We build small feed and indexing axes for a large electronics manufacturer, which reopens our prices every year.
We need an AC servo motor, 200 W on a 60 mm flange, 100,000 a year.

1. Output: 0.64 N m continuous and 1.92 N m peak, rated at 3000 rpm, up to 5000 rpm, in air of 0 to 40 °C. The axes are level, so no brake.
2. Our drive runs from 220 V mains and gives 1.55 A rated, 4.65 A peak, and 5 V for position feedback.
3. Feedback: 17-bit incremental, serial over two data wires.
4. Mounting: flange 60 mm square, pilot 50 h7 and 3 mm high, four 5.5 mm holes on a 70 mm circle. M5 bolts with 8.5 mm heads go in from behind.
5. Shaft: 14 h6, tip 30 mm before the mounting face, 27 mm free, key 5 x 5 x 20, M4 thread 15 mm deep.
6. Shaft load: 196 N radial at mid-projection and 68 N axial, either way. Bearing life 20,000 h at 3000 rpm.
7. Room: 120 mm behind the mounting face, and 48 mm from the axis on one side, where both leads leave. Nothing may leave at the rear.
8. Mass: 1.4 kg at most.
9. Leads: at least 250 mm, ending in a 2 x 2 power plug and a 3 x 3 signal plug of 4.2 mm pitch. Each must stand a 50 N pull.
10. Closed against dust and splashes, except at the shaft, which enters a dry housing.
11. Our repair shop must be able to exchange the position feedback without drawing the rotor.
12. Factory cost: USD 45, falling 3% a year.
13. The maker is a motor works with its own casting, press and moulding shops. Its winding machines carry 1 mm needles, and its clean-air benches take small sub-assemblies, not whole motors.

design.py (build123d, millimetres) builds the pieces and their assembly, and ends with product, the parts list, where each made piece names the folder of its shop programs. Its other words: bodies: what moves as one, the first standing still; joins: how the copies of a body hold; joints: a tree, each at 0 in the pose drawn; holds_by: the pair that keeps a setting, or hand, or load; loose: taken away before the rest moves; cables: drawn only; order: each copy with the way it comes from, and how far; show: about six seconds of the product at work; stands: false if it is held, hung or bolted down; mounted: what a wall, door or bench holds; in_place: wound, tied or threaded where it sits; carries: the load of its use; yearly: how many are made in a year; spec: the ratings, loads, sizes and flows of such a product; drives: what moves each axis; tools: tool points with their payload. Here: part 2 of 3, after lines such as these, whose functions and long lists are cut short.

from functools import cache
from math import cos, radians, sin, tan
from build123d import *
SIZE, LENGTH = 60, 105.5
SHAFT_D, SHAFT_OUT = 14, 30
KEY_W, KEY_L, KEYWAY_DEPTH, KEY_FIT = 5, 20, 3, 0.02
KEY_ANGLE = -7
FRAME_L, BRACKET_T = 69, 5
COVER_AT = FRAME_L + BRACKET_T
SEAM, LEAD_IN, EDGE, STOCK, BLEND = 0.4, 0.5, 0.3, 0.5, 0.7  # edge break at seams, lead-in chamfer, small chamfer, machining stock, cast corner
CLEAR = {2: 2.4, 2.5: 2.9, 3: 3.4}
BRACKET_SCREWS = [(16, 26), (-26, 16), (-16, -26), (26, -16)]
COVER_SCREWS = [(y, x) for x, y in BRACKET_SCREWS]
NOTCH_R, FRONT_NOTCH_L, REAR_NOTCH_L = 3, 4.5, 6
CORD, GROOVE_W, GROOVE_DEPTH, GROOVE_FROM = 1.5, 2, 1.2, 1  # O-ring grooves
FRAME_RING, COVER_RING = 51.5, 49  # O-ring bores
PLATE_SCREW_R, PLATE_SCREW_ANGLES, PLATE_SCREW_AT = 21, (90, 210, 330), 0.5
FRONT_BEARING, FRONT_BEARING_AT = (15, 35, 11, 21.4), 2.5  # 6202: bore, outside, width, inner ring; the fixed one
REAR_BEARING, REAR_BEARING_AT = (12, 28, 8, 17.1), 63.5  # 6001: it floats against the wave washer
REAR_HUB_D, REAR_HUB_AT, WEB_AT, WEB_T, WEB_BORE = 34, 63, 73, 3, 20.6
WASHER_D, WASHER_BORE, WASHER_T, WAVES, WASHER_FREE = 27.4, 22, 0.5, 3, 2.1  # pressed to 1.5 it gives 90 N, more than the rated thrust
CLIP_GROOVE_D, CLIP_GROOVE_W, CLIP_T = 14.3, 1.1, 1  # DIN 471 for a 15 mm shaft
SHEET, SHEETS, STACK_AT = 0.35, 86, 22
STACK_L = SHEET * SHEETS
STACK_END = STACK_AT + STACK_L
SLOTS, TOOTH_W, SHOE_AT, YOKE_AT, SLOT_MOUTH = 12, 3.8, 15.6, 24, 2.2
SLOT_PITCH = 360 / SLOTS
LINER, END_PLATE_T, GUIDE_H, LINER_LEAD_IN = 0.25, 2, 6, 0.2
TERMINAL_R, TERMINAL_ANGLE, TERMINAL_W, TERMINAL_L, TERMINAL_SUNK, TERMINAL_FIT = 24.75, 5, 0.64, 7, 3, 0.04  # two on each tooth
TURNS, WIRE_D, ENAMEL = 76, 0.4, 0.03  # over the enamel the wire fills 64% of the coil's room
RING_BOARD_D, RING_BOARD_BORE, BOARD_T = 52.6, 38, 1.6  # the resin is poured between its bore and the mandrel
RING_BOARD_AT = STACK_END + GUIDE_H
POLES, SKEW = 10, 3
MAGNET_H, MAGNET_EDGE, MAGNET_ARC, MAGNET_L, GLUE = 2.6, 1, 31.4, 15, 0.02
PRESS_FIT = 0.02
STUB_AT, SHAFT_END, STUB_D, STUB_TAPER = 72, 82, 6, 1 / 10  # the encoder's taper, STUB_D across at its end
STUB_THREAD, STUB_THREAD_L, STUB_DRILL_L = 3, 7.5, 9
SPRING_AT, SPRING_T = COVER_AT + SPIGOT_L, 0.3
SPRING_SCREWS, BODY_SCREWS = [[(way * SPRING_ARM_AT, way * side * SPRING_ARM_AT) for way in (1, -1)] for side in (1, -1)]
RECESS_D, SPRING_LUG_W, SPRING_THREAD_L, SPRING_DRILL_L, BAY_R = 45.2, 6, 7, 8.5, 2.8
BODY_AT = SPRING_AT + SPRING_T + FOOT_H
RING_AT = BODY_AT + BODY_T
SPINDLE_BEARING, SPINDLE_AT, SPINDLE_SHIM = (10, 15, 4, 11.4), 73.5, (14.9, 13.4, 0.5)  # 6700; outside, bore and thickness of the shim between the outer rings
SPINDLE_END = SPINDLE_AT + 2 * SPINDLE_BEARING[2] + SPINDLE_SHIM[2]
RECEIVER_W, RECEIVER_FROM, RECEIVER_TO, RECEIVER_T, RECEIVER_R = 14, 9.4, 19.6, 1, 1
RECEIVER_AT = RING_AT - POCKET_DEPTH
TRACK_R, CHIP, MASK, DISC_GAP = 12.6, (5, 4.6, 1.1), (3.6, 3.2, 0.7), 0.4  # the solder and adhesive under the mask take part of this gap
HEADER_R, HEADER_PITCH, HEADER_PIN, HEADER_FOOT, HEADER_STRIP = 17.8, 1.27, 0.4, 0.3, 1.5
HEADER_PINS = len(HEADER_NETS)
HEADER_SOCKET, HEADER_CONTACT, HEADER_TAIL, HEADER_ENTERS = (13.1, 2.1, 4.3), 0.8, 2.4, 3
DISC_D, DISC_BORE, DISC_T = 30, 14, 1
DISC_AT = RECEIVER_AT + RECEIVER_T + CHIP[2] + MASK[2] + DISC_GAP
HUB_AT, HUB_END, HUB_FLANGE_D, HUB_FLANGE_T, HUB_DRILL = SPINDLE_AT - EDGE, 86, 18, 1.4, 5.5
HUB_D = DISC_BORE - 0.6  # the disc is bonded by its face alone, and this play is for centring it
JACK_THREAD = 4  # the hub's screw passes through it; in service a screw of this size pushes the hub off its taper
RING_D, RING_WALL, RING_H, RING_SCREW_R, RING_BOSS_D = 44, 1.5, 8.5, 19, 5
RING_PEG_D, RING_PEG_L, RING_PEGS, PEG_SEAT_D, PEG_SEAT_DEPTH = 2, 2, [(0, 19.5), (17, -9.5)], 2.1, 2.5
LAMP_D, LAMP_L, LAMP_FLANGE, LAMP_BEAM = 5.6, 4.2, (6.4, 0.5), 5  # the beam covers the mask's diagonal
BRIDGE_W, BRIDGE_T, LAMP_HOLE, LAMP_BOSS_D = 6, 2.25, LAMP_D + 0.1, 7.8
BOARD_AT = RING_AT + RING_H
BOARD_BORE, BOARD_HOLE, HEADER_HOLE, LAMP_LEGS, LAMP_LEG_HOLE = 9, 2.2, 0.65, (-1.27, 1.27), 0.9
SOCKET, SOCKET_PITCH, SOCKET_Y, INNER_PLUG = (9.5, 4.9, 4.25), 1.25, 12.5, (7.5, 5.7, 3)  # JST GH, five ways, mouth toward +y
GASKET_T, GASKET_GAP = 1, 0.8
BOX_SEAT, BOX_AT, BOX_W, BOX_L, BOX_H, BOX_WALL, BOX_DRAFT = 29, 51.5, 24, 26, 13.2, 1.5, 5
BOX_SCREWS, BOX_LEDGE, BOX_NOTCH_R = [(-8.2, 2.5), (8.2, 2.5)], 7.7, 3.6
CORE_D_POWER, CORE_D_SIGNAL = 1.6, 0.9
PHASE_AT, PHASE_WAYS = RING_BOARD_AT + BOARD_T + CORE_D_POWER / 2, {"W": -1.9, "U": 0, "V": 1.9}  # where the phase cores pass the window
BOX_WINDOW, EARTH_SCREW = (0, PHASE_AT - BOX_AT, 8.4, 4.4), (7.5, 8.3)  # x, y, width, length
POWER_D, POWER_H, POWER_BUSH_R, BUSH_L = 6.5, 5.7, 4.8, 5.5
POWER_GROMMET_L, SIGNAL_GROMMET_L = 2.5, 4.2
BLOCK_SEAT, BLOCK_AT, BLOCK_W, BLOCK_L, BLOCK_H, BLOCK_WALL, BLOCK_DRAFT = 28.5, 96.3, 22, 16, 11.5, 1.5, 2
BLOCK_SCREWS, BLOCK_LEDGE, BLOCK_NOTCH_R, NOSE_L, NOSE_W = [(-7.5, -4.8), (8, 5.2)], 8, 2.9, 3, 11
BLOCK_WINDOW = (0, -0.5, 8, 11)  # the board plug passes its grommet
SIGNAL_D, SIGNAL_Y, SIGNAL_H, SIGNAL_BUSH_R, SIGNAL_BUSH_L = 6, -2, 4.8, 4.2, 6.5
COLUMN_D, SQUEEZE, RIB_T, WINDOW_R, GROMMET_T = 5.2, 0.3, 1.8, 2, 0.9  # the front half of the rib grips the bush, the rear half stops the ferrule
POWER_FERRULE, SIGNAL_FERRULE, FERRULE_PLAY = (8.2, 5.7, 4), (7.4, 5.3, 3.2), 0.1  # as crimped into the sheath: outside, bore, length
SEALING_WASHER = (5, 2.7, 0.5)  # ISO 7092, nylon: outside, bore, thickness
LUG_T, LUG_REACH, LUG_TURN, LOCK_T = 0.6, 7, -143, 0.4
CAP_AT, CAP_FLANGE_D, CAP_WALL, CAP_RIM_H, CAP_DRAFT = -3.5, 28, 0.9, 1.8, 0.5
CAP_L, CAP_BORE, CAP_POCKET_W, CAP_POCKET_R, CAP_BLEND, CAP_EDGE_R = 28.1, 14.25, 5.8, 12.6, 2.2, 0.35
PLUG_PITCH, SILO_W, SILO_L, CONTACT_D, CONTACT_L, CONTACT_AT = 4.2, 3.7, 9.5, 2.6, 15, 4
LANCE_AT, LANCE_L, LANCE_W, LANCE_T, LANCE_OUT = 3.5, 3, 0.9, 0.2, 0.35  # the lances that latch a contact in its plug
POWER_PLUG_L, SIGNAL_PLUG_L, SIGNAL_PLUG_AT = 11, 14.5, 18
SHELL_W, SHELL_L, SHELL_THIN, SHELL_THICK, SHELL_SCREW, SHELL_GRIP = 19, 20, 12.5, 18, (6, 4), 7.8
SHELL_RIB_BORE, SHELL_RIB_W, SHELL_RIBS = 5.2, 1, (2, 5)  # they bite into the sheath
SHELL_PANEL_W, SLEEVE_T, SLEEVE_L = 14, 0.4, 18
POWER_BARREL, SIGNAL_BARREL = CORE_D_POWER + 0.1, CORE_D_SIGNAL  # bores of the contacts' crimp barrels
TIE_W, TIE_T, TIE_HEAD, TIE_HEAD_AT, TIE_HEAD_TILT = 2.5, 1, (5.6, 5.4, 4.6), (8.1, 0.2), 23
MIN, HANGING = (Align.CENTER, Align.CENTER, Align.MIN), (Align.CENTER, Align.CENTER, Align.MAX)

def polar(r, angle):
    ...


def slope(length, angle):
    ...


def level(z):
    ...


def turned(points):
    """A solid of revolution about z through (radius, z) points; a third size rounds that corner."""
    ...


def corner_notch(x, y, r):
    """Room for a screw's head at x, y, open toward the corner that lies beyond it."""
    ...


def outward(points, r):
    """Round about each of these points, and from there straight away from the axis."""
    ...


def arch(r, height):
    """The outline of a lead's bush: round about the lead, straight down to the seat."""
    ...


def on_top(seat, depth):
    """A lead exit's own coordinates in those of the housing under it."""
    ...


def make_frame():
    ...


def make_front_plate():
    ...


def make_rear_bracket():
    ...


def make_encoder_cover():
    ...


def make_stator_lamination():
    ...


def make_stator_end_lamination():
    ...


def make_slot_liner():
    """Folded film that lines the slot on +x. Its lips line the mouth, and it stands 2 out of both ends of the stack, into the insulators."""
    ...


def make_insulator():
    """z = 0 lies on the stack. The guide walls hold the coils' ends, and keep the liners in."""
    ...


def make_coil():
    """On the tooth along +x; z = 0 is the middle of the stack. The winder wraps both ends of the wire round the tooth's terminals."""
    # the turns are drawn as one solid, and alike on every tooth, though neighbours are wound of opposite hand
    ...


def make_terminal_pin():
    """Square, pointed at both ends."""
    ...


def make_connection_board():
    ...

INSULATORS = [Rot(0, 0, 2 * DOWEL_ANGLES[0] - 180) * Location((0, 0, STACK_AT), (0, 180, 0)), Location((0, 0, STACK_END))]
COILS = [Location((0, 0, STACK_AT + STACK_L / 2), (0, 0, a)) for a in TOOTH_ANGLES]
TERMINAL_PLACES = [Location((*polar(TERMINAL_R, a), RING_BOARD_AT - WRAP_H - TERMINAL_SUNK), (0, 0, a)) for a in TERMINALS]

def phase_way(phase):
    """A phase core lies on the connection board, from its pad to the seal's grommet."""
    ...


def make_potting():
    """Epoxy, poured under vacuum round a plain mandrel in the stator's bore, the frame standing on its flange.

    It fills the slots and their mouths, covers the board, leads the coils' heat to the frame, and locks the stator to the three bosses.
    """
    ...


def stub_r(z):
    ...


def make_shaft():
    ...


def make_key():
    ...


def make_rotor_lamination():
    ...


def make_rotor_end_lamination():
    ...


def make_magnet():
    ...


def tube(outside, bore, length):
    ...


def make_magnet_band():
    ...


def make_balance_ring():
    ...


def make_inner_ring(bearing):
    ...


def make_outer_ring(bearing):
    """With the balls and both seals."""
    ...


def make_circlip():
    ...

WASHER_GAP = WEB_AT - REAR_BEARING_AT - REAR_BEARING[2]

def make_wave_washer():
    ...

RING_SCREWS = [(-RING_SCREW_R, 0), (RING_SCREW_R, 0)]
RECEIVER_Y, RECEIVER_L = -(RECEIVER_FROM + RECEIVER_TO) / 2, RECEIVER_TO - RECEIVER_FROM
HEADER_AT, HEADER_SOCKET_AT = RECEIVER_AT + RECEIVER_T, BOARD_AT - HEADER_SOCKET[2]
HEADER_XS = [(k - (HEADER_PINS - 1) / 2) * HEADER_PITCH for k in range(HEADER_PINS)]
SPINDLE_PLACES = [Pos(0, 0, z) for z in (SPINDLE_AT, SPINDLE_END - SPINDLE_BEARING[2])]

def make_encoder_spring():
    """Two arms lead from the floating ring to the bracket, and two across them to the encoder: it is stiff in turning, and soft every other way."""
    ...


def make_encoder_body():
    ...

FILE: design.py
def make_encoder_ring():
    """Keeps dust off the disc, carries the board, and holds the light source in a bridge over the tracks."""
    r, half, lean = RING_D / 2, RING_H / 2, slope(RING_H / 2, 1)
    with BuildPart() as part:
        add(turned([(r - lean, 0), (r, half), (r - lean, RING_H), (r - RING_WALL + lean, RING_H), (r - RING_WALL, half), (r - RING_WALL + lean, 0)]))
        with BuildSketch(level(half)):
            with Locations(RING_SCREWS):
                Circle(RING_BOSS_D / 2)
        extrude(amount=half, both=True, taper=1)
        with BuildSketch(level(half)):
            add(outward(SPRING_SCREWS, BAY_R + RING_WALL - 0.2))
            Circle(r - RING_WALL / 2, mode=Mode.INTERSECT)
        extrude(amount=half, both=True, taper=1)
        with BuildSketch(level(half)):
            with Locations(RING_PEGS):
                Circle(RING_PEG_D / 2 + 0.6)
        extrude(amount=half, both=True, taper=1)
        with Locations(RING_PEGS):
            Cone(RING_PEG_D / 2 - 0.1, RING_PEG_D / 2, RING_PEG_L, align=HANGING)
        with BuildSketch(level(half)):
            with Locations((0, -TRACK_R)):
                Rectangle(RING_D, BRIDGE_W)
                Circle(LAMP_BOSS_D / 2)
            Circle(r - RING_WALL / 2, mode=Mode.INTERSECT)
        extrude(amount=BRIDGE_T)
        with BuildSketch(level(half)):
            add(outward(SPRING_SCREWS, BAY_R))
        extrude(amount=half, both=True, taper=-1, mode=Mode.SUBTRACT)
        with BuildSketch():
            with Locations(RING_SCREWS):
                Circle(CLEAR[2] / 2)
            with Locations((0, -TRACK_R)):
                Circle(LAMP_HOLE / 2)
        extrude(amount=RING_H, mode=Mode.SUBTRACT)
    return part.part


HUB_L, HUB_SEAT, HUB_TAPER_L = HUB_END - HUB_AT, DISC_AT - HUB_AT, SHAFT_END + LEAD_IN - HUB_AT


def hub_outside():
    """(radius, z) from the front end to the disc's seat: bearing seat, shoulder, flange."""
    seat, shoulder, flange, stop = (SPINDLE_BEARING[0] - GLUE) / 2, SPINDLE_BEARING[3] / 2, HUB_FLANGE_D / 2, SPINDLE_END - HUB_AT
    return [(seat - EDGE, 0), (seat, EDGE), (seat, stop), (shoulder, stop), (shoulder, HUB_SEAT - HUB_FLANGE_T), (flange, HUB_SEAT - HUB_FLANGE_T), (flange, HUB_SEAT)]


def hub_taper():
    """(radius, z) from the mouth to the end of the taper, which lies past the shaft's end."""
    return [(stub_r(HUB_AT) + EDGE, 0), *[(stub_r(HUB_AT + z), z) for z in (EDGE, HUB_TAPER_L)]]


def make_disc_hub():
    """The encoder's spindle. The screw draws it onto the shaft's taper, which centres it without play and carries its torque."""
    r, drill, hole, floor = HUB_D / 2, HUB_DRILL / 2, JACK_THREAD / 2, HUB_TAPER_L + LEAD_IN
    with BuildPart() as part:
        add(turned([*hub_outside(), (r, HUB_SEAT), (r, HUB_L), (hole, HUB_L), (hole, floor + slope(drill - hole, 20)), (drill, floor), (drill, HUB_TAPER_L), *hub_taper()[::-1]]))
    return part.part


def make_spindle_shim():
    return tube(*SPINDLE_SHIM)


def make_code_disc():
    return tube(DISC_D, DISC_BORE, DISC_T)


def make_receiver_board():
    with BuildPart() as part:
        with BuildSketch():
            with Locations((0, RECEIVER_Y)):
                RectangleRounded(RECEIVER_W, RECEIVER_L, RECEIVER_R)
        extrude(amount=RECEIVER_T)
    return part.part


def slab(width, length, height):
    with BuildPart() as part:
        Box(width, length, height, align=MIN)
    return part.part


def make_receiver():
    return slab(*CHIP)


def make_mask():
    return slab(*MASK)


def make_header_pin():
    """Its foot stands on the receiver board; its tip enters the socket under the encoder board, which can so be lifted off."""
    with BuildPart() as part:
        Box(HEADER_PIN, HEADER_PIN, HEADER_SOCKET_AT + HEADER_ENTERS - HEADER_AT, align=MIN)
        Box(HEADER_PIN, 1.6, HEADER_FOOT, align=MIN)
    return part.part


def make_header_strip():
    with BuildPart() as part:
        with BuildSketch():
            Rectangle(HEADER_PINS * HEADER_PITCH, 2.1)
            with GridLocations(HEADER_PITCH, 0, HEADER_PINS, 1):
                Rectangle(HEADER_PIN, HEADER_PIN, mode=Mode.SUBTRACT)
        extrude(amount=HEADER_STRIP)
    return part.part


def make_header_socket():
    with BuildPart() as part:
        with BuildSketch():
            Rectangle(*HEADER_SOCKET[:2])
            with GridLocations(HEADER_PITCH, 0, HEADER_PINS, 1):
                Rectangle(HEADER_CONTACT, HEADER_CONTACT, mode=Mode.SUBTRACT)
        extrude(amount=HEADER_SOCKET[2])
    return part.part


def make_socket_contact():
    """The pin enters at z = 0; the tail passes through the encoder board."""
    # its sprung fork is drawn as a sleeve
    with BuildPart() as part:
        Box(HEADER_CONTACT, HEADER_CONTACT, HEADER_SOCKET[2], align=MIN)
        Box(HEADER_PIN, HEADER_PIN, HEADER_ENTERS + 0.7, align=MIN, mode=Mode.SUBTRACT)
        with Locations((0, 0, HEADER_SOCKET[2])):
            Box(HEADER_PIN, HEADER_PIN, HEADER_TAIL, align=MIN)
    return part.part


def make_lamp():
    """Infrared diode in a can with a collimating lens: flange on z = 0, lens toward +z."""
    with BuildPart() as part:
        Cylinder(LAMP_FLANGE[0] / 2, LAMP_FLANGE[1], align=MIN)
        Cylinder(LAMP_D / 2, LAMP_L, align=MIN)
        with BuildSketch(Plane.XZ):
            with BuildLine():
                Polyline((0, LAMP_L + 0.5), (0, LAMP_L), (LAMP_BEAM / 2, LAMP_L))
                TangentArc((0, LAMP_L + 0.5), (LAMP_BEAM / 2, LAMP_L), tangent=(1, 0))
            make_face()
        revolve(axis=Axis.Z)
        with Locations([(x, 0, -4) for x in LAMP_LEGS]):
            Box(0.5, 0.5, 4, align=MIN)
    return part.part


def make_encoder_board():
    with BuildPart() as part:
        with BuildSketch():
            Circle(RING_D / 2)
            Circle(BOARD_BORE / 2, mode=Mode.SUBTRACT)
            add(outward(SPRING_SCREWS, BAY_R), mode=Mode.SUBTRACT)
            with Locations(RING_SCREWS):
                Circle(BOARD_HOLE / 2, mode=Mode.SUBTRACT)
            with Locations([(x, -HEADER_R) for x in HEADER_XS]):
                Circle(HEADER_HOLE / 2, mode=Mode.SUBTRACT)
            with Locations([(x, -TRACK_R) for x in LAMP_LEGS]):
                Circle(LAMP_LEG_HOLE / 2, mode=Mode.SUBTRACT)
        extrude(amount=BOARD_T)
    return part.part


def make_board_socket():
    with BuildPart() as part:
        Box(*SOCKET, align=MIN)
        with Locations((0, 1 - SOCKET[1] / 2, SOCKET[2] / 2)):
            Box(*INNER_PLUG, align=(Align.CENTER, Align.MIN, Align.CENTER), mode=Mode.SUBTRACT)
            with Locations((0, 0, INNER_PLUG[2] / 2)):
                Box(3, INNER_PLUG[1], 2, align=(Align.CENTER, Align.MIN, Align.CENTER), mode=Mode.SUBTRACT)
    return part.part


def make_board_plug():
    """In the socket's coordinates; the latch on its back keys it."""
    with BuildPart() as part:
        with Locations((0, 1 - SOCKET[1] / 2, SOCKET[2] / 2)):
            Box(INNER_PLUG[0] + PRESS_FIT, INNER_PLUG[1], INNER_PLUG[2] + PRESS_FIT, align=(Align.CENTER, Align.MIN, Align.CENTER))
            with Locations((0, 0.5, INNER_PLUG[2] / 2)):
                Box(2.8, INNER_PLUG[1] - 0.5, 1.8, align=(Align.CENTER, Align.MIN, Align.CENTER))
    return part.part


# ======== Lead exits

POWER_FACE = Plane(origin=(0, -BOX_L / 2, 0), x_dir=(-1, 0, 0), z_dir=(0, 1, 0))
SIGNAL_FACE = Plane(origin=(BLOCK_W / 2 + NOSE_L, SIGNAL_Y, 0), x_dir=(0, -1, 0), z_dir=(-1, 0, 0))


def side_notches(r):
    with BuildSketch() as notches:
        with Locations([(x * 1.5, y) for x, y in BOX_SCREWS]):
            SlotCenterToCenter(abs(BOX_SCREWS[0][0]), 2 * r)
    return notches.sketch


def bush_arch(face, r, height, length, lead):
    """The way through wall and rib: tight on the bush, and behind it only as wide as the lead."""
    with BuildPart() as part:
        for radius, depth in ((r - SQUEEZE, length), (lead / 2 + FERRULE_PLAY, length + RIB_T)):
            with BuildSketch(face):
                add(arch(radius, height))
            extrude(amount=depth)
    return part.part


def window_plug(window, depth, inset=0):
    """A seal's grommet in the housing's window, or with an inset its bore"""
    x, y, width, length = window
    with BuildPart() as part:
        with BuildSketch(level(GASKET_T)):
            with Locations((x, y)):
                RectangleRounded(width - 2 * inset, length - 2 * inset, WINDOW_R - inset)
        extrude(amount=-GASKET_T - depth)
    return part.part


def box_arch():
    return bush_arch(POWER_FACE, POWER_BUSH_R, POWER_H, BUSH_L, POWER_D)


def box_room():
    """The hollow of the power box, less the rib that grips the bush and the screws' columns"""
    ledge, roof = GASKET_GAP + BOX_LEDGE, GASKET_GAP + BOX_H - BOX_WALL
    with BuildPart() as room:
        with BuildSketch(level(GASKET_GAP)):
            RectangleRounded(BOX_W - 2 * BOX_WALL, BOX_L - 2 * BOX_WALL, 1.5)
        extrude(amount=BOX_H - BOX_WALL, taper=BOX_DRAFT)
        fillet(room.faces().sort_by(Axis.Z)[-1].edges(), 0.45)
        with BuildSketch(level(ledge - BOX_WALL)):
            add(side_notches(BOX_NOTCH_R + BOX_WALL - 0.6))
        extrude(amount=roof - ledge + BOX_WALL, taper=-BOX_DRAFT, mode=Mode.SUBTRACT)
        with BuildSketch(level(GASKET_GAP)):
            with Locations((0, BUSH_L - BOX_L / 2)):
                Rectangle(BOX_W, RIB_T)
        extrude(amount=BOX_H, taper=-0.6, mode=Mode.SUBTRACT)
        with BuildSketch(level(GASKET_GAP)):
            add(side_notches(COLUMN_D / 2 + 0.1))
        extrude(amount=BOX_LEDGE - 1, taper=-1, mode=Mode.SUBTRACT)
    return room.part


def make_power_box():
    ledge = GASKET_GAP + BOX_LEDGE
    with BuildPart() as part:
        with BuildSketch(level(GASKET_GAP)):
            RectangleRounded(BOX_W, BOX_L, 2)
        extrude(amount=BOX_H, taper=BOX_DRAFT)
        fillet(part.faces().sort_by(Axis.Z)[-1].edges(), 0.6)
        add([box_room(), box_arch()], mode=Mode.SUBTRACT)
        with Locations(BOX_SCREWS):  # feet that stand on the frame and limit the gasket's squeeze
            Cylinder(COLUMN_D / 2, GASKET_GAP, align=MIN)
        with BuildSketch(level(ledge)):
            add(side_notches(BOX_NOTCH_R - 0.4))
        extrude(amount=BOX_H - BOX_LEDGE, taper=-BOX_DRAFT, mode=Mode.SUBTRACT)
        with Locations(BOX_SCREWS):
            Cylinder(CLEAR[2.5] / 2, ledge, align=MIN, mode=Mode.SUBTRACT)
    return part.part


def make_power_seal():
    """Gasket, grommet and lead bush in one. The grommet closes on the three phase cores, and so dams the resin."""
    with BuildPart() as part:
        with BuildSketch():
            RectangleRounded(BOX_W, BOX_L, 2)
            RectangleRounded(BOX_W - 2 * BOX_WALL, BOX_L - 2 * BOX_WALL, 1.5, mode=Mode.SUBTRACT)
            with Locations(BOX_SCREWS):
                Circle(COLUMN_D / 2 + 0.1, mode=Mode.SUBTRACT)
            with Locations(BOX_WINDOW[:2]):
                Rectangle(BOX_WINDOW[2], BOX_L / 2 - BOX_WINDOW[1] - 1, align=(Align.CENTER, Align.MIN))
        extrude(amount=GASKET_T)
        add(window_plug(BOX_WINDOW, POWER_GROMMET_L))
        with Locations([(x, BOX_WINDOW[1], GASKET_T) for x in PHASE_WAYS.values()]):
            Cylinder(CORE_D_POWER / 2, GASKET_T + POWER_GROMMET_L, align=HANGING, mode=Mode.SUBTRACT)
        with BuildSketch(POWER_FACE):
            add(arch(POWER_BUSH_R, POWER_H))
            with Locations((0, POWER_H)):
                Circle(POWER_D / 2, mode=Mode.SUBTRACT)
        extrude(amount=BUSH_L)
    return part.part


def block_outline():
    with BuildSketch() as outline:
        RectangleRounded(BLOCK_W, BLOCK_L, 1.5)
    return outline.sketch


def nose_outline():
    with BuildSketch() as outline:
        with Locations((BLOCK_W / 2, SIGNAL_Y)):
            RectangleRounded(2 * NOSE_L, NOSE_W, 0.8)
    return outline.sketch


def block_arch():
    return bush_arch(SIGNAL_FACE, SIGNAL_BUSH_R, SIGNAL_H, SIGNAL_BUSH_L, SIGNAL_D)


def block_room():
    """The hollow of the encoder block, less the rib that grips the bush and the screws' columns"""
    ledge, roof = GASKET_GAP + BLOCK_LEDGE, GASKET_GAP + BLOCK_H - BLOCK_WALL
    with BuildPart() as room:
        with BuildSketch(level(GASKET_GAP)):
            RectangleRounded(BLOCK_W - 2 * BLOCK_WALL, BLOCK_L - 2 * BLOCK_WALL, 1)
        extrude(amount=BLOCK_H - BLOCK_WALL, taper=BLOCK_DRAFT)
        fillet(room.faces().sort_by(Axis.Z)[-1].edges(), 0.45)
        with BuildSketch(level(GASKET_GAP)):
            with Locations((BLOCK_W / 2 + NOSE_L - SIGNAL_BUSH_L, 0)):
                Rectangle(RIB_T, BLOCK_L)
        extrude(amount=BLOCK_H, taper=-0.6, mode=Mode.SUBTRACT)
        with BuildSketch(level(ledge - BLOCK_WALL)):
            add([corner_notch(x, y, BLOCK_NOTCH_R + BLOCK_WALL - 0.2) for x, y in BLOCK_SCREWS])
        extrude(amount=roof - ledge + BLOCK_WALL, taper=-BLOCK_DRAFT, mode=Mode.SUBTRACT)
        with BuildSketch(level(GASKET_GAP)):
            add([corner_notch(x, y, COLUMN_D / 2) for x, y in BLOCK_SCREWS])
        extrude(amount=BLOCK_LEDGE, taper=-1, mode=Mode.SUBTRACT)
    return room.part


def make_encoder_block():
    ledge = GASKET_GAP + BLOCK_LEDGE
    with BuildPart() as nose:
        with BuildSketch(level(GASKET_GAP)):
            add(nose_outline())
        extrude(amount=BLOCK_H - 0.6, taper=1)
        chamfer(nose.faces().sort_by(Axis.Z)[-1].edges(), 0.55)
    with BuildPart() as part:
        with BuildSketch(level(GASKET_GAP)):
            add(block_outline())
        extrude(amount=BLOCK_H, taper=BLOCK_DRAFT)
        fillet(part.faces().sort_by(Axis.Z)[-1].edges(), 0.8)
        add(nose.part)
        with BuildSketch(level(ledge)):
            add([corner_notch(x, y, BLOCK_NOTCH_R) for x, y in BLOCK_SCREWS])
        extrude(amount=BLOCK_H - BLOCK_LEDGE, taper=-BLOCK_DRAFT, mode=Mode.SUBTRACT)
        with Locations(BLOCK_SCREWS):
            Cylinder(COLUMN_D / 2 - 0.5, GASKET_GAP, align=MIN)
            Cylinder(CLEAR[2.5] / 2 - 0.1, ledge, align=MIN, mode=Mode.SUBTRACT)
        add([block_room(), block_arch()], mode=Mode.SUBTRACT)
    return part.part


def make_encoder_seal():
    """Gasket, grommet and lead bush in one."""
    with BuildPart() as part:
        with BuildSketch():
            add([block_outline(), nose_outline()])
            with Locations(BLOCK_SCREWS):
                Circle(COLUMN_D / 2 - 0.5, mode=Mode.SUBTRACT)
        extrude(amount=GASKET_T)
        add(window_plug(BLOCK_WINDOW, SIGNAL_GROMMET_L))
        add(window_plug(BLOCK_WINDOW, SIGNAL_GROMMET_L, GROMMET_T), mode=Mode.SUBTRACT)
        with BuildSketch(SIGNAL_FACE):
            add(arch(SIGNAL_BUSH_R, SIGNAL_H))
            with Locations((0, SIGNAL_H)):
                Circle(SIGNAL_D / 2, mode=Mode.SUBTRACT)
        extrude(amount=SIGNAL_BUSH_L)
    return part.part


def make_power_ferrule():
    return tube(*POWER_FERRULE)


def make_encoder_ferrule():
    return tube(*SIGNAL_FERRULE)


def make_sealing_washer():
    return tube(*SEALING_WASHER)


def make_earth_lug():
    """Its barrel points to +x."""
    with BuildPart() as part:
        with BuildSketch():
            Circle(2.75)
            Rectangle(LUG_REACH, 2, align=(Align.MIN, Align.CENTER))
            Circle(1.6, mode=Mode.SUBTRACT)
        extrude(amount=LUG_T)
        with BuildSketch(Plane.YZ.offset(LUG_REACH)):
            with Locations((0, 1.4)):
                Circle(1.3)
                Circle(0.8, mode=Mode.SUBTRACT)
        extrude(amount=-4)
    return part.part


def make_lock_washer():
    with BuildPart() as part:
        with BuildSketch():
            Circle(2.8)
            Circle(1.6, mode=Mode.SUBTRACT)
            with PolarLocations(1.7, 8):
                Rectangle(1, 0.5, mode=Mode.SUBTRACT)
        extrude(amount=LOCK_T)
    return part.part


# ======== Shaft cap, plugs, ties and screws


def keyhole_body(wall, length):
    """Round the shaft and its key, with so much wall; it narrows toward its closed end."""
    with BuildPart() as part:
        for z in (0, -length):
            grown = wall + slope(z, CAP_DRAFT)
            with BuildSketch(level(z)) as outline:
                Circle(CAP_BORE / 2 + grown)
                Rectangle(CAP_POCKET_R + grown, CAP_POCKET_W + 2 * grown, align=(Align.MIN, Align.CENTER))
                fillet(outline.vertices().group_by(Axis.X)[-2], CAP_BLEND - grown)
                fillet(outline.vertices().group_by(Axis.X)[-1], CAP_EDGE_R + 0.1 + wall / 3)
        loft(ruled=True)
        fillet(part.faces().sort_by(Axis.Z)[0].edges(), CAP_EDGE_R)
    return part.part


def cap_room():
    """Its end is a little smaller than the shaft: the thin wall springs open at the key's pocket, and grips."""
    return keyhole_body(0, CAP_L - CAP_WALL)


def make_shaft_cap():
    """z = 0 lies toward the front plate."""
    r = CAP_FLANGE_D / 2
    with BuildPart() as part:
        add(turned([(0, 0), (r, 0), (r - 0.1, -CAP_RIM_H), (r - 0.9, -CAP_RIM_H), (r - 1, -CAP_WALL, CAP_EDGE_R), (0, -CAP_WALL)]))
        add(keyhole_body(CAP_WALL, CAP_L))
        add(cap_room(), mode=Mode.SUBTRACT)
        with Locations((0, 0, -CAP_L)):  # the dimple round the gate
            Cylinder(0.8, 0.1, align=MIN, mode=Mode.SUBTRACT)
    return part.part


def ways(n):
    return [((i - (n - 1) / 2) * PLUG_PITCH, (j - (n - 1) / 2) * PLUG_PITCH) for j in range(n) for i in range(n)]


def make_plug(n, body_l):
    """n x n ways; the wires enter at z = 0, and the latch is on +x. Every other silo has its corners off, as a key."""
    width = n * PLUG_PITCH + 1.4
    with BuildPart() as part:
        Box(width, width, body_l, align=MIN)
        Box(width, width + 1.6, 1.2, align=MIN)
        with BuildSketch(level(body_l)):
            for k, way in enumerate(ways(n)):
                with Locations(way):
                    RectangleRounded(SILO_W, SILO_W, 0.3 if k % 2 else 1.1)
        extrude(amount=SILO_L)
        with BuildSketch(Plane.XZ):
            with Locations((width / 2, body_l)):
                Polygon((0, -3), (1.5, -3), (1.5, -8), (3, -8), (3, -6.5), (2.5, -6), (2.5, 6), (1.7, 7), (0.3, 5.5), (0.3, 4.5), (1.5, 4.5), (1.5, -1.5), (0, -1.5), align=None)
        extrude(amount=1.7, both=True)
        with Locations(ways(n)):
            Cylinder(CONTACT_D / 2, body_l + SILO_L, align=MIN, mode=Mode.SUBTRACT)
            with Locations((0, 0, CONTACT_AT + LANCE_AT)):
                Box(CONTACT_D + 2 * LANCE_OUT + 0.1, LANCE_W + 0.1, LANCE_L, align=MIN, mode=Mode.SUBTRACT)
    return part.part


def make_contact(barrel):
    """Crimp barrel at z = 0, socket at the far end, and a lance on each side."""
    # it is rolled from 0.2 strip, and drawn solid
    r, root = CONTACT_D / 2, LANCE_AT + LANCE_L
    with BuildPart() as part:
        add(turned([(barrel / 2, 0), (r, 0), (r, CONTACT_L), (0.7, CONTACT_L), (0.7, 6), (0, 6), (0, 4), (barrel / 2, 4)]))
        with BuildSketch(Plane.XZ):
            Polygon((r + LANCE_OUT - LANCE_T, LANCE_AT), (r + LANCE_OUT, LANCE_AT), (r, root), (r - LANCE_T, root), align=None)
            mirror(about=Plane.YZ)
        extrude(amount=LANCE_W / 2, both=True)
    return part.part


def make_clamp_shell():
    """One half, on +y; the other is the same one turned round. The lead enters at z = 0."""
    thin, thick, plug, (x, z) = SHELL_THIN / 2, SHELL_THICK / 2, 3 * PLUG_PITCH + 1.4, SHELL_SCREW
    with BuildPart() as part:
        with BuildSketch(Plane.YZ):
            Polygon((0, 0), (thin, 0), (thin, 8), (thick, 14), (thick, SHELL_L), (0, SHELL_L), align=None)
        extrude(amount=SHELL_W / 2, both=True)
        # the slope is sunk between two cheeks
        with BuildSketch(Plane.YZ):
            Polygon((thin, 8), (thin, 9), (thick - 0.4, 14.4), (thick, 14.4), (thick, 8), align=None)
        extrude(amount=SHELL_PANEL_W / 2, both=True, mode=Mode.SUBTRACT)
        with BuildSketch(Plane.YZ):
            Polygon((0, 8), (thin - 1.4, 8), (plug / 2 + 0.8, 14), (plug / 2 + 0.8, SIGNAL_PLUG_AT + 1.2), (plug / 2, SIGNAL_PLUG_AT + 1.2), (plug / 2, SHELL_L), (0, SHELL_L), align=None)
        extrude(amount=plug / 2, both=True, mode=Mode.SUBTRACT)
        ribs = [(d / 2, z + along) for z in SHELL_RIBS for d, along in ((SIGNAL_D, 0), (SHELL_RIB_BORE, EDGE), (SHELL_RIB_BORE, SHELL_RIB_W), (SIGNAL_D, SHELL_RIB_W))]
        add(turned([(0, 0), (SIGNAL_D / 2, 0), *ribs, (SIGNAL_D / 2, 8), (0, 8)]), mode=Mode.SUBTRACT)
        with BuildSketch(Plane.XZ):
            with Locations((-x, z), (x, z)):
                Circle(CLEAR[2] / 2 - 0.1)
        extrude(amount=-thin, mode=Mode.SUBTRACT)
        with BuildSketch(Plane.XZ.offset(-SHELL_GRIP / 2)):
            with Locations((x, z)):
                Circle(2.2)
            with Locations((-x, z)):
                RegularPolygon(2.02, 6, major_radius=False)
        extrude(amount=-thin, mode=Mode.SUBTRACT)
    return part.part


def make_shrink_sleeve():
    return tube(POWER_D + 2 * SLEEVE_T, POWER_D, SLEEVE_L)

def make_cable_tie():
    """Round two leads that lie side by side on x; the head stands at the +x end, its tail cut off."""
    with BuildPart() as part:
        with BuildSketch():
            SlotCenterToCenter(POWER_D, POWER_D + 2 * TIE_T)
            SlotCenterToCenter(POWER_D, POWER_D, mode=Mode.SUBTRACT)
        extrude(amount=TIE_W / 2, both=True)
        head, (width, depth, height) = Plane(origin=TIE_HEAD_AT, x_dir=polar(1, -TIE_HEAD_TILT), z_dir=polar(1, 90 - TIE_HEAD_TILT)), TIE_HEAD
        with BuildSketch(head):
            RectangleRounded(width, depth, 1.6)
        extrude(amount=height)
        fillet(part.edges(Select.LAST).filter_by(lambda edge: head.to_local_coords(edge.center()).Z > height - 0.01), 0.5)
        with BuildSketch(head.offset(height)):
            Rectangle(3, TIE_W + 0.3)
        extrude(amount=-2, mode=Mode.SUBTRACT)
        with BuildSketch(head.offset(height - 2)):
            with Locations((-0.8, 0)):
                Rectangle(TIE_T, TIE_W)
        extrude(amount=2.8)
        with BuildSketch():
            SlotCenterToCenter(POWER_D, POWER_D)
        extrude(amount=TIE_W + 1, both=True, mode=Mode.SUBTRACT)
    return part.part


def shank(d, length):
    return [(0, -length), (0.38 * d, -length), (d / 2, 0.12 * d - length), (d / 2, 0)]


def make_pan_screw(d, length):
    """ISO 7045, with its cross recess."""
    head, high = {2: (4, 1.6), 2.5: (5, 2.1), 3: (5.6, 2.4)}[d]
    with BuildPart() as part:
        with BuildSketch(Plane.XZ):
            with BuildLine():
                Polyline((0.29 * head, high), (0, high), *shank(d, length), (head / 2, 0), (head / 2, 0.42 * high))
                ThreePointArc((head / 2, 0.42 * high), (0.43 * head, 0.78 * high), (0.29 * head, high))
            make_face()
        revolve(axis=Axis.Z)
        for plane in (Plane.XZ, Plane.YZ):
            with BuildSketch(plane):
                Polygon((-0.26 * head, high), (-0.08 * head, 0.3 * high), (0.08 * head, 0.3 * high), (0.26 * head, high), align=None)
            extrude(amount=0.06 * head, both=True, mode=Mode.SUBTRACT)
    return part.part


def make_cap_screw(d, length):
    """ISO 4762."""
    head, key = {2.5: (4.5, 2), 3: (5.5, 2.5)}[d]
    with BuildPart() as part:
        add(turned([*shank(d, length), (head / 2, 0), (head / 2, 0.9 * d), (head / 2 - 0.1 * d, d), (0, d)]))
        with BuildSketch(level(d)):
            RegularPolygon(key / 2, 6, major_radius=False)
        extrude(amount=-0.55 * d, mode=Mode.SUBTRACT)
    return part.part


def make_nut():
    """ISO 4032 M2."""
    with BuildPart() as part:
        with BuildSketch():
            RegularPolygon(2, 6, major_radius=False)
            Circle(1, mode=Mode.SUBTRACT)
        extrude(amount=1.6)
    return part.part


def make_o_ring(bore):
    with BuildPart() as part:
        Torus((bore + CORD) / 2, CORD / 2)
    return part.part


# ======== Places. The motor lies on its underside, the mounting face at y = 0 and the shaft toward -y.

MOTOR = Plane(origin=(0, 0, SIZE / 2), x_dir=(-1, 0, 0), z_dir=(0, 1, 0)).location
ROTOR = MOTOR * Rot(0, 0, KEY_ANGLE)
BOX = MOTOR * on_top(BOX_SEAT, BOX_AT).location
BLOCK = MOTOR * on_top(BLOCK_SEAT, BLOCK_AT).location
LUG = BOX * Pos(*EARTH_SCREW) * Rot(0, 0, LUG_TURN)
ENCODER = MOTOR * Rot(0, 0, 180)  # its socket lies at the bottom, so that the cores are long enough to draw the cover off
SOCKET_PLACE = ENCODER * Pos(0, SOCKET_Y, BOARD_AT + BOARD_T)
# Each ferrule lies behind the rib of its exit cover, and the sheath ends just behind it.
POWER_ANCHOR = BOX * POWER_FACE.location * Pos(0, POWER_H, BUSH_L + RIB_T / 2 + FERRULE_PLAY)
SIGNAL_ANCHOR = BLOCK * SIGNAL_FACE.location * Pos(0, SIGNAL_H, SIGNAL_BUSH_L + RIB_T / 2 + FERRULE_PLAY)
POWER_STRIPPED, SIGNAL_STRIPPED = POWER_ANCHOR * Pos(0, 0, POWER_FERRULE[2] + 0.5), SIGNAL_ANCHOR * Pos(0, 0, SIGNAL_FERRULE[2] + 0.5)
EXIT_SEATS = [*[BOX * Pos(x, y, GASKET_GAP + BOX_LEDGE) for x, y in BOX_SCREWS], *[BLOCK * Pos(x, y, GASKET_GAP + BLOCK_LEDGE) for x, y in BLOCK_SCREWS]]
FORWARD = Rot(0, 180, 0)


def aimed(origin, along, across):
    """A place whose z is along, and whose x lies as near to across as it can."""
    along, across = Vector(along).normalized(), Vector(across)
    return Plane(origin=origin, x_dir=across - along * across.dot(along), z_dir=along).location


TIES = [aimed((-1.4, -6, 75.3), (-0.05, -1, -0.03), (0.92, 0, 0.39)), aimed((51.8, 36, 9), (-0.24, -0.97, 0.03), (-0.94, 0.22, -0.28))]
SHELL = aimed((72, 110.5, 10.4), (0.19, 0.91, 0.37), (-0.62, 0.4, -0.67))
SIGNAL_PLUG = SHELL * Pos(0, 0, SIGNAL_PLUG_AT)
POWER_PLUG = aimed((52, 173, 17), (-0.45, 0.78, 0.44), (-0.5, 0.2, -0.85))
SHEATH_END = aimed((62.5, 135, 12), (0, 0.98, 0.18), (1, 0, 0))
SIGNAL_WAYS = {"data +": 0, "data -": 3, "+5 V": 6, "0 V": 7, "shield": 8}


def at(place, point, way):
    """A cable's point and direction, given in the coordinates of a place."""
    origin = (place * Pos(*point)).position
    return ["frame", list(origin), list(((place * Pos(*(Vector(point) + Vector(way)))).position - origin).normalized())]


def laid(*stations):
    """A cable's way through stations; a bare point takes its direction from its neighbours."""
    points = [Vector(s[1] if s[0] == "frame" else s) for s in stations]
    way = lambda a, b, c: ((b - a).normalized() * (c - b).length + (c - b).normalized() * (b - a).length).normalized()
    return [s if s[0] == "frame" else ["frame", list(s), list(way(*points[k - 1:k + 2]))] for k, s in enumerate(stations)]


POWER_LEAD = laid(at(POWER_STRIPPED, (0, 0, 0), (0, 0, -1)), at(BOX, (0, -BOX_L / 2, POWER_H), (0, -1, 0)), (-2, 15, 70), at(TIES[0], (-POWER_D / 2, 0, 0), (0, 0, 1)),
                  (-4.5, -20.5, 71), (-1.5, -37, 57.5), (7, -39, 40.5), (20, -30, 28), (27.5, -16.5, 19.5), (38.5, 1.5, 15), at(TIES[1], (POWER_D / 2, 0, 0), (0, 0, -1)), (59, 85.5, 5.5),
                  at(SHEATH_END, (0, 0, -SLEEVE_L), (0, 0, 1)), at(SHEATH_END, (0, 0, 0), (0, 0, 1)))
SIGNAL_LEAD = laid(at(SIGNAL_STRIPPED, (0, 0, 0), (0, 0, -1)), at(BLOCK, (BLOCK_W / 2 + NOSE_L, SIGNAL_Y, SIGNAL_H), (1, 0, 0)),
                   at(Pos(20, 91.8, 63.6), (0, 0, 0), (1, -1, 0.15)), at(Pos(22.5, 85.5, 64.9), (0, 0, 0), (0, -1, 0.25)), (19.5, 66.5, 70), (12.5, 43, 75.5), (5, 20, 76),
                   at(TIES[0], (POWER_D / 2, 0, 0), (0, 0, 1)), (1, -20.5, 76), (3.5, -40.5, 62.5), (16, -40.5, 39), (26.5, -32, 27), (40, -10.5, 13),
                   (49, 11, 11.5), at(TIES[1], (-POWER_D / 2, 0, 0), (0, 0, -1)), (65.5, 78, 5), at(SHELL, (0, 0, 0), (0, 0, 1)), at(SHELL, (0, 0, 8), (0, 0, 1)))
LOOP_R = 2.9


def phase_core(phase, in_sheath):
    """Its bare end is bent into the pad's hole; it rises through the grommet, and turns forward into the sheath."""
    way, (u, v), x, y = phase_way(phase), in_sheath, PHASE_WAYS[phase], BOX_WINDOW[1]
    return [*[at(MOTOR, tuple(way @ k), tuple(-(way % k))) for k in (1, 0)], at(BOX, (x, y, 0), (0, 0, 1)),
            at(BOX, (x + (u - x) / 5, y - POWER_H - v, POWER_H + v), ((u - x) / 12, -1, 0)), at(POWER_STRIPPED, (-u, v, 0), (0, 0, -1))]


def loose_core(in_sheath, way):
    """From the sheath's end into its contact."""
    x, y = ways(2)[way]
    return [at(SHEATH_END, (*in_sheath, 0), (0, 0, 1)), at(POWER_PLUG, (x, y, -2), (0, 0, 1)), at(POWER_PLUG, (x, y, CONTACT_AT + 4), (0, 0, 1))]


def signal_core(k, finish, way):
    """From the board's plug round a loop under the cover's end and up through the window into the sheath, and from the sheath's end into its contact."""
    x, (a, b), (u, v) = (k - 2) * SOCKET_PITCH, ways(3)[way], polar(1.6, (180, 240, 90, 300, 0)[k])
    y, z = 1 - SOCKET[1] / 2 + INNER_PLUG[1], SOCKET[2] / 2
    inner = [at(SOCKET_PLACE, (x, y, z), (0, 1, 0)), at(SOCKET_PLACE, (x, y + LOOP_R, z + LOOP_R), (0, 0, 1)), at(SOCKET_PLACE, (x, y, z + 2 * LOOP_R), (0, -1, 0)),
             at(SOCKET_PLACE, (x, -SOCKET_Y, z + 2 * LOOP_R), (0, -1, 0)), at(BLOCK, (0.4 * x - 1.6, SIGNAL_Y + 0.8 * x + 2, -5.5), (0, -0.6, 1)),
             at(BLOCK, (0.4 * x - 1.6, SIGNAL_Y + 0.8 * x, -0.3), (0, -0.1, 1)), at(SIGNAL_STRIPPED, (-u, v, 0), (0, 0, -1))]
    outer = [at(SHELL, (0.35 * a, 0.35 * b, 8), (0, 0, 1)), at(SIGNAL_PLUG, (a, b, 0), (0, 0, 1)), at(SIGNAL_PLUG, (a, b, CONTACT_AT + 4), (0, 0, 1))]
    return [{"d": CORE_D_SIGNAL, "finish": finish, "through": way} for way in (inner, outer)]


# The earth core takes a full turn round the phase cores, so that it is the last to come taut.
EARTH_LOOP = [((-2.1, 3.1, 1), (-0.98, 0.17, -0.1)), ((-5.4, 4.9, 1.4), (-0.66, 0.7, 0.29)), ((-3.6, 9.3, 9.5), (0.79, -0.34, 0.52)),
              ((1.2, 5, 9.6), (0.44, -0.79, -0.43)), ((1.7, 1.2, 7.8), (-0.19, -0.83, -0.53))]
EARTH_CORE = [at(LUG, (LUG_REACH - 3, 0, 1.4), (1, 0, 0)), at(LUG, (LUG_REACH, 0, 1.4), (1, 0, 0)), *[at(BOX, *station) for station in EARTH_LOOP], at(POWER_STRIPPED, (-1.2, 1.2, 0), (0, 0, -1))]
POWER_CORES = [("red plastic", phase_core("U", (-0.6, 0.6)), loose_core((-1.2, -0.6), 3)), ("white plastic", phase_core("V", (0.8, -1)), loose_core((0.6, -1.2), 2)),
               ("black plastic", phase_core("W", (-1.4, -1)), loose_core((-0.6, 1.2), 1)),
               ("green plastic", EARTH_CORE, loose_core((1.2, 0.6), 0))]  # the earth core is green and yellow


def magnet_places(row):
    turn = SKEW / 2 * (1 - 2 * row) + 180 / POLES
    return [(turn + k * 360 / POLES, STACK_AT + (STACK_L / 2 - MAGNET_L) / 2 + row * STACK_L / 2) for k in range(POLES)]


if __name__ == "__main__":
    stator_sheet, rotor_sheet, rotor_end, magnet, balance_ring = make_stator_lamination(), make_rotor_lamination(), make_rotor_end_lamination(), make_magnet(), make_balance_ring()
    contact, signal_contact, spindle_inner, spindle_outer = make_contact(POWER_BARREL), make_contact(SIGNAL_BARREL), make_inner_ring(SPINDLE_BEARING), make_outer_ring(SPINDLE_BEARING)
    plate_screw, bracket_screw, cover_screw, body_screw, spring_screw = make_pan_screw(3, 8), make_cap_screw(3, 12), make_cap_screw(3, 30), make_pan_screw(2, 4), make_cap_screw(2.5, 6)
    exit_screw, board_screw, shell_screw, nut, shell, tie = make_pan_screw(2.5, 12), make_pan_screw(2, 14), make_pan_screw(2, 10), make_nut(), make_clamp_shell(), make_cable_tie()
    liner, header_pin, header_strip, socket_contact, sealing_washer = make_slot_liner(), make_header_pin(), make_header_strip(), make_socket_contact(), make_sealing_washer()
    halves, packs = [SHELL, SHELL * Rot(0, 0, 180)], [ROTOR * Pos(0, 0, STACK_AT), ROTOR * Pos(0, 0, STACK_END) * Rot(180, 0, 0)]
    assembly = Compound(children=[
        MOTOR * make_frame(),  # Frame-1
        MOTOR * make_front_plate(),  # Front plate-1
        *[MOTOR * Pos(*polar(PLATE_SCREW_R, a), PLATE_SCREW_AT) * FORWARD * plate_screw for a in PLATE_SCREW_ANGLES],  # Plate screw
        MOTOR * Pos(0, 0, FRAME_L) * make_rear_bracket(),  # Rear bracket-1
        *[MOTOR * Pos(x, y, COVER_AT) * bracket_screw for x, y in BRACKET_SCREWS],  # Bracket screw
        MOTOR * Pos(0, 0, FRAME_L - GROOVE_FROM - GROOVE_W / 2) * make_o_ring(FRAME_RING),  # Frame O-ring-1
        MOTOR * Pos(0, 0, COVER_AT + GROOVE_FROM + GROOVE_W / 2) * make_o_ring(COVER_RING),  # Cover O-ring-1
        MOTOR * Pos(0, 0, COVER_AT) * make_encoder_cover(),  # Encoder cover-1
        *[MOTOR * Pos(x, y, LENGTH - REAR_NOTCH_L) * cover_screw for x, y in COVER_SCREWS],  # Cover screw
        *[MOTOR * Pos(0, 0, STACK_AT + k * SHEET) * stator_sheet for k in range(SHEETS - 1)],  # Stator lamination
        MOTOR * Pos(0, 0, STACK_END - SHEET) * make_stator_end_lamination(),  # Stator end lamination-1
        *[MOTOR * Pos(0, 0, STACK_AT - END_PLATE_T) * Rot(0, 0, k * SLOT_PITCH) * liner for k in range(SLOTS)],  # Slot liner
        *[MOTOR * place * make_insulator() for place in INSULATORS],  # Insulator
        *[MOTOR * place * make_terminal_pin() for place in TERMINAL_PLACES],  # Terminal pin
        *[MOTOR * place * make_coil() for place in COILS],  # Coil
        MOTOR * Pos(0, 0, RING_BOARD_AT) * make_connection_board(),  # Connection board-1
        MOTOR * make_potting(),  # Potting-1
        ROTOR * make_shaft(),  # Shaft-1
        ROTOR * Pos(SHAFT_D / 2 - KEYWAY_DEPTH, 0, -SHAFT_OUT) * make_key(),  # Key-1
        *[pack * Pos(0, 0, k * SHEET) * rotor_sheet for pack in packs for k in range(SHEETS // 2 - 1)],  # Rotor lamination
        *[pack * Pos(0, 0, STACK_L / 2 - SHEET) * rotor_end for pack in packs],  # Rotor end lamination
        *[ROTOR * Pos(0, 0, z) * Rot(0, 0, a) * magnet for row in (0, 1) for a, z in magnet_places(row)],  # Magnet
        ROTOR * Pos(0, 0, STACK_AT) * make_magnet_band(),  # Magnet band-1
        ROTOR * Pos(0, 0, STACK_AT) * FORWARD * balance_ring,  # Balance ring-1
        ROTOR * Pos(0, 0, STACK_END) * balance_ring,  # Balance ring-2
        ROTOR * Pos(0, 0, FRONT_BEARING_AT) * make_inner_ring(FRONT_BEARING),  # Front bearing inner ring-1
        MOTOR * Pos(0, 0, FRONT_BEARING_AT) * make_outer_ring(FRONT_BEARING),  # Front bearing outer ring-1
        ROTOR * Pos(0, 0, FRONT_BEARING_AT - CLIP_T) * make_circlip(),  # Circlip-1
        ROTOR * Pos(0, 0, REAR_BEARING_AT) * make_inner_ring(REAR_BEARING),  # Rear bearing inner ring-1
        MOTOR * Pos(0, 0, REAR_BEARING_AT) * make_outer_ring(REAR_BEARING),  # Rear bearing outer ring-1
        MOTOR * Pos(0, 0, WEB_AT - WASHER_GAP) * make_wave_washer(),  # Wave washer-1
        ENCODER * Pos(0, 0, BODY_AT) * make_encoder_body(),  # Encoder body-1
        ENCODER * Pos(0, 0, SPRING_AT) * make_encoder_spring(),  # Encoder spring-1
        *[ENCODER * Pos(x, y, SPRING_AT) * FORWARD * body_screw for x, y in BODY_SCREWS],  # Body screw
        *[ENCODER * Pos(x, y, SPRING_AT + SPRING_T) * spring_screw for x, y in SPRING_SCREWS],  # Spring screw
        *[ROTOR * place * spindle_inner for place in SPINDLE_PLACES],  # Encoder bearing inner ring
        *[MOTOR * place * spindle_outer for place in SPINDLE_PLACES],  # Encoder bearing outer ring
        MOTOR * Pos(0, 0, SPINDLE_AT + SPINDLE_BEARING[2]) * make_spindle_shim(),  # Bearing shim-1
        ENCODER * Pos(0, 0, RECEIVER_AT) * make_receiver_board(),  # Receiver board-1
        ENCODER * Pos(0, -TRACK_R, HEADER_AT) * make_receiver(),  # Receiver-1
        ENCODER * Pos(0, -TRACK_R, HEADER_AT + CHIP[2]) * make_mask(),  # Mask-1
        *[ENCODER * Pos(x, -HEADER_R, HEADER_AT) * header_pin for x in HEADER_XS],  # Header pin
        *[ENCODER * Pos(0, -HEADER_R, z) * header_strip for z in (HEADER_AT + HEADER_FOOT, HEADER_SOCKET_AT - HEADER_STRIP - 0.5)],  # Header strip
        ROTOR * Pos(0, 0, HUB_AT) * make_disc_hub(),  # Disc hub-1
        ROTOR * Pos(0, 0, HUB_END) * make_cap_screw(STUB_THREAD, 10),  # Hub screw-1
        ROTOR * Pos(0, 0, DISC_AT) * make_code_disc(),  # Code disc-1
        ENCODER * Pos(0, 0, RING_AT) * make_encoder_ring(),  # Encoder ring-1
        ENCODER * Pos(0, -TRACK_R, RING_AT + RING_H / 2 + BRIDGE_T + LAMP_FLANGE[1]) * FORWARD * make_lamp(),  # Light source-1
        ENCODER * Pos(0, 0, BOARD_AT) * make_encoder_board(),  # Encoder board-1
        ENCODER * Pos(0, -HEADER_R, HEADER_SOCKET_AT) * make_header_socket(),  # Header socket-1
        *[ENCODER * Pos(x, -HEADER_R, HEADER_SOCKET_AT) * socket_contact for x in HEADER_XS],  # Socket contact
        *[ENCODER * Pos(x, y, BOARD_AT + BOARD_T) * board_screw for x, y in RING_SCREWS],  # Board screw
        SOCKET_PLACE * make_board_socket(),  # Board socket-1
        SOCKET_PLACE * make_board_plug(),  # Board plug-1
        BOX * make_power_seal(),  # Power seal-1
        POWER_ANCHOR * make_power_ferrule(),  # Power ferrule-1
        BOX * make_power_box(),  # Power box-1
        LUG * make_earth_lug(),  # Earth lug-1
        LUG * Pos(0, 0, LUG_T) * make_lock_washer(),  # Lock washer-1
        LUG * Pos(0, 0, LUG_T + LOCK_T) * make_pan_screw(3, 4),  # Earth screw-1
        BLOCK * make_encoder_seal(),  # Encoder seal-1
        SIGNAL_ANCHOR * make_encoder_ferrule(),  # Encoder ferrule-1
        BLOCK * make_encoder_block(),  # Encoder block-1
        *[seat * sealing_washer for seat in EXIT_SEATS],  # Sealing washer
        *[seat * Pos(0, 0, SEALING_WASHER[2]) * exit_screw for seat in EXIT_SEATS],  # Exit screw
        SHEATH_END * Pos(0, 0, -SLEEVE_L) * make_shrink_sleeve(),  # Shrink sleeve-1
        POWER_PLUG * make_plug(2, POWER_PLUG_L),  # Power plug-1
        *[POWER_PLUG * Pos(x, y, CONTACT_AT) * contact for x, y in ways(2)],  # Contact
        SIGNAL_PLUG * make_plug(3, SIGNAL_PLUG_L),  # Encoder plug-1
        *[SIGNAL_PLUG * Pos(*ways(3)[way], CONTACT_AT) * signal_contact for way in SIGNAL_WAYS.values()],  # Signal contact
        *[half * shell for half in halves],  # Clamp shell
        *[half * Pos(SHELL_SCREW[0], SHELL_GRIP / 2, SHELL_SCREW[1]) * Rot(-90, 0, 0) * shell_screw for half in halves],  # Shell screw
        *[half * Pos(-SHELL_SCREW[0], SHELL_GRIP / 2, SHELL_SCREW[1]) * Rot(-90, 0, 0) * nut for half in halves],  # Shell nut
        *[place * tie for place in TIES],  # Cable tie
        ROTOR * Pos(0, 0, CAP_AT) * make_shaft_cap(),  # Shaft cap-1
    ])


def copies(name, count, first=1):
    return [f"{name}-{k}" for k in range(first, first + count)]


def made(folder, material, finish, **more):
    return {"folder": folder, "material": material, "finish": finish, **more}


def bought(name, material, finish, grams, **more):
    return {"bought": name, "material": material, "finish": finish, "grams": grams, **more}


def put(names, way, travel):
    return {"put": [names] if isinstance(names, str) else names, "from": list(way), "travel": travel}


def toward(place, way):
    return at(place, (0, 0, 0), way)[2]


FRONT, REAR, ABOVE, BELOW = (0, -1, 0), (0, 1, 0), (0, 0, 1), (0, 0, -1)
STATOR_PACK = [*copies("Stator lamination", SHEETS - 1), "Stator end lamination-1"]
ROTOR_PACKS = [[*copies("Rotor lamination", SHEETS // 2 - 1, 1 + row * (SHEETS // 2 - 1)), f"Rotor end lamination-{row + 1}"] for row in (0, 1)]
ROTOR_SHEETS, MAGNETS, TERMINAL_PINS = ROTOR_PACKS[0] + ROTOR_PACKS[1], copies("Magnet", 2 * POLES), copies("Terminal pin", 2 * SLOTS)
SPINDLE_INNER, SPINDLE_OUTER = copies("Encoder bearing inner ring", 2), copies("Encoder bearing outer ring", 2)
PINS, STRIPS, SOCKET_CONTACTS = copies("Header pin", HEADER_PINS), copies("Header strip", 2), copies("Socket contact", HEADER_PINS)
PAINT, RESIN = "#1c1d1f paint", "#1a1a1c plastic"
HEADER, SOCKET_STRIP = f"board stacking header 1x{HEADER_PINS}, 1.27 mm pitch", f"socket strip 1x{HEADER_PINS}, 1.27 mm pitch, 4.3 high"
SPINDLE = "thin-section ball bearing 6700ZZ, 10x15x4, P5"

product = {
    "name": "AC servo motor, 200 W, 60 mm flange",
    "yearly": 100000,
    "pieces": {
        "Frame": made("frame", "aluminium A380", PAINT, inside="aluminium"),  # the mounting face and the pilot are masked too, and stay bright
        "Front plate": made("front_plate", "aluminium A380", "#0e0e10 paint"),
        "Rear bracket": made("rear_bracket", "aluminium A380", PAINT),
        "Encoder cover": made("encoder_cover", "aluminium A380", PAINT),
        "Stator lamination": made("stator_lamination", "electrical steel M270-35A", "steel"),
        "Stator end lamination": made("stator_end_lamination", "electrical steel M270-35A", "steel"),
        "Insulator": made("insulator", "PA6-GF30 V0", "#e8e2cf plastic"),
        "Connection board": made("connection_board", "FR4", "green plastic"),
        "Shaft": made("shaft", "steel C45", "steel"),
        "Rotor lamination": made("rotor_lamination", "electrical steel M270-35A", "steel"),
        "Rotor end lamination": made("rotor_end_lamination", "electrical steel M270-35A", "steel"),
        "Balance ring": made("balance_ring", "brass C360", "brass"),
        "Encoder body": made("encoder_body", "aluminium A380", "aluminium"),
        "Encoder ring": made("encoder_ring", "PBT-GF30", RESIN),
        "Encoder spring": made("encoder_spring", "stainless spring steel 301", "steel", flexible=True),
        "Disc hub": made("disc_hub", "stainless steel 420", "steel"),  # it grows with heat much as the glass does
        "Receiver board": made("receiver_board", "FR4", "green plastic"),
        "Encoder board": made("encoder_board", "FR4", "green plastic"),
        "Power box": made("power_box", "PBT-GF30 V0", RESIN),
        "Power seal": made("power_seal", "rubber NBR", "black rubber"),
        "Encoder block": made("encoder_block", "PBT-GF30 V0", RESIN),
        "Encoder seal": made("encoder_seal", "rubber NBR", "black rubber"),
        "Shaft cap": made("shaft_cap", "LDPE", "#0585cc plastic", flexible=True),
        # Film, wire, resin and tape are bought as stock; the maker folds, winds and pours them in place
        "Slot liner": bought(f"polyester slot insulation film {LINER} mm, class B", "PET", "white plastic", 0.35),
        "Coil": bought(f"enamelled copper winding wire {WIRE_D} mm, grade 2, {TURNS} turns", "copper", "copper", 7.4),
        "Potting": bought("thermally conductive epoxy potting resin", "epoxy", "#b9772e plastic", 46),
        "Terminal pin": bought(f"square winding terminal pin {TERMINAL_W} x {TERMINAL_L}, tinned", "brass", "tin", 0.024),
        "Magnet": bought("neodymium arc magnet N48SH, crowned, nickel-plated", "neodymium", "nickel", 1.6),
        "Magnet band": bought("glass-fibre banding tape, epoxy-impregnated", "glass fibre", "#c9c49a plastic", 1),
        "Key": bought("parallel key DIN 6885 AB 5x5x20", "steel C45", "steel", 3.8),
        # Both are motor bearings: rubber-sealed (2RS), with clearance C3
        "Front bearing inner ring": {"bought": "BEARING 6202"},
        "Front bearing outer ring": {"bought": "BEARING 6202"},
        "Rear bearing inner ring": {"bought": "BEARING 6001"},
        "Rear bearing outer ring": {"bought": "BEARING 6001"},
        "Encoder bearing inner ring": bought(SPINDLE, "bearing steel 100Cr6", "steel", 0.6),
        "Encoder bearing outer ring": bought(SPINDLE, "bearing steel 100Cr6", "steel", 1.3),
        "Bearing shim": bought("shim ring 13.4x14.9x0.5 for bearing 6700", "spring steel", "steel", 0.13),
        "Circlip": bought("circlip DIN 471 15x1", "spring steel", "blackened steel", 0.7, flexible=True),
        "Wave washer": bought(f"wave spring washer {WASHER_BORE}x{WASHER_D}x{WASHER_T}, {WASHER_FREE} high, for bearing 6001", "spring steel", "blackened steel", 0.8, flexible=True),
        "Frame O-ring": {"bought": f"ORING {FRAME_RING}x{CORD}"},
        "Cover O-ring": {"bought": f"ORING {COVER_RING}x{CORD}"},
        "Code disc": bought("chrome-on-glass code disc, 1024 lines, index and three commutation tracks", "glass", "clear", 1.4),
        "Mask": bought("chrome-on-glass encoder mask", "glass", "clear", 0.02),
        "Receiver": bought("photodiode array with differential amplifiers, 3.3 V 15 mA, 125 C", "epoxy", "black plastic", 0.1),
        "Light source": bought(f"collimated infrared encoder LED, 850 nm, {LAMP_BEAM} mm beam within 2 degrees, 50 mA, 125 C", "glass", "clear", 0.3),
        "Header pin": bought(HEADER, "brass", "gold", 0.013),
        "Header strip": bought(HEADER, "PA6", "black plastic", 0.05),
        "Header socket": bought(SOCKET_STRIP, "PA6", "black plastic", 0.11),
        "Socket contact": bought(SOCKET_STRIP, "phosphor bronze", "gold", 0.02),
        "Board socket": bought("socket JST SM05B-GHS-TB, 5 ways", "PA6", "#efe9d8 plastic", 0.3),
        "Board plug": bought("plug JST GHR-05V-S, 5 ways", "PA6", "white plastic", 0.1),
        "Earth lug": bought("crimp ring terminal M3, 0.5 mm2", "copper", "tin", 0.24),
        "Lock washer": bought("toothed lock washer DIN 6797 J 3.2", "spring steel", "zinc steel", 0.05),
        "Power plug": bought("plug housing 2x2, 4.2 mm pitch, 600 V 9 A", "PA6", RESIN, 1.5),
        "Encoder plug": bought("plug housing 3x3, 4.2 mm pitch", "PA6", RESIN, 3.4),
        "Contact": bought("crimp socket contact for 4.2 mm plugs, AWG 18 to 24, 9 A", "brass", "tin", 0.2, flexible=True),
        "Signal contact": bought("crimp socket contact for 4.2 mm plugs, AWG 26 to 30", "brass", "tin", 0.2, flexible=True),
        "Power ferrule": bought(f"strain relief crimp ferrule for a {POWER_D} mm cable", "brass", "tin", 0.9),
        "Encoder ferrule": bought(f"strain relief crimp ferrule for a {SIGNAL_D} mm cable", "brass", "tin", 0.6),
        "Shrink sleeve": bought(f"heat-shrink sleeve 9.5 mm, 2:1, {SLEEVE_L} long", "rubber", "black plastic", 0.2),
        "Clamp shell": bought("strain relief shell half for a 3x3 plug, with gripping ribs", "PA6", RESIN, 1.9),
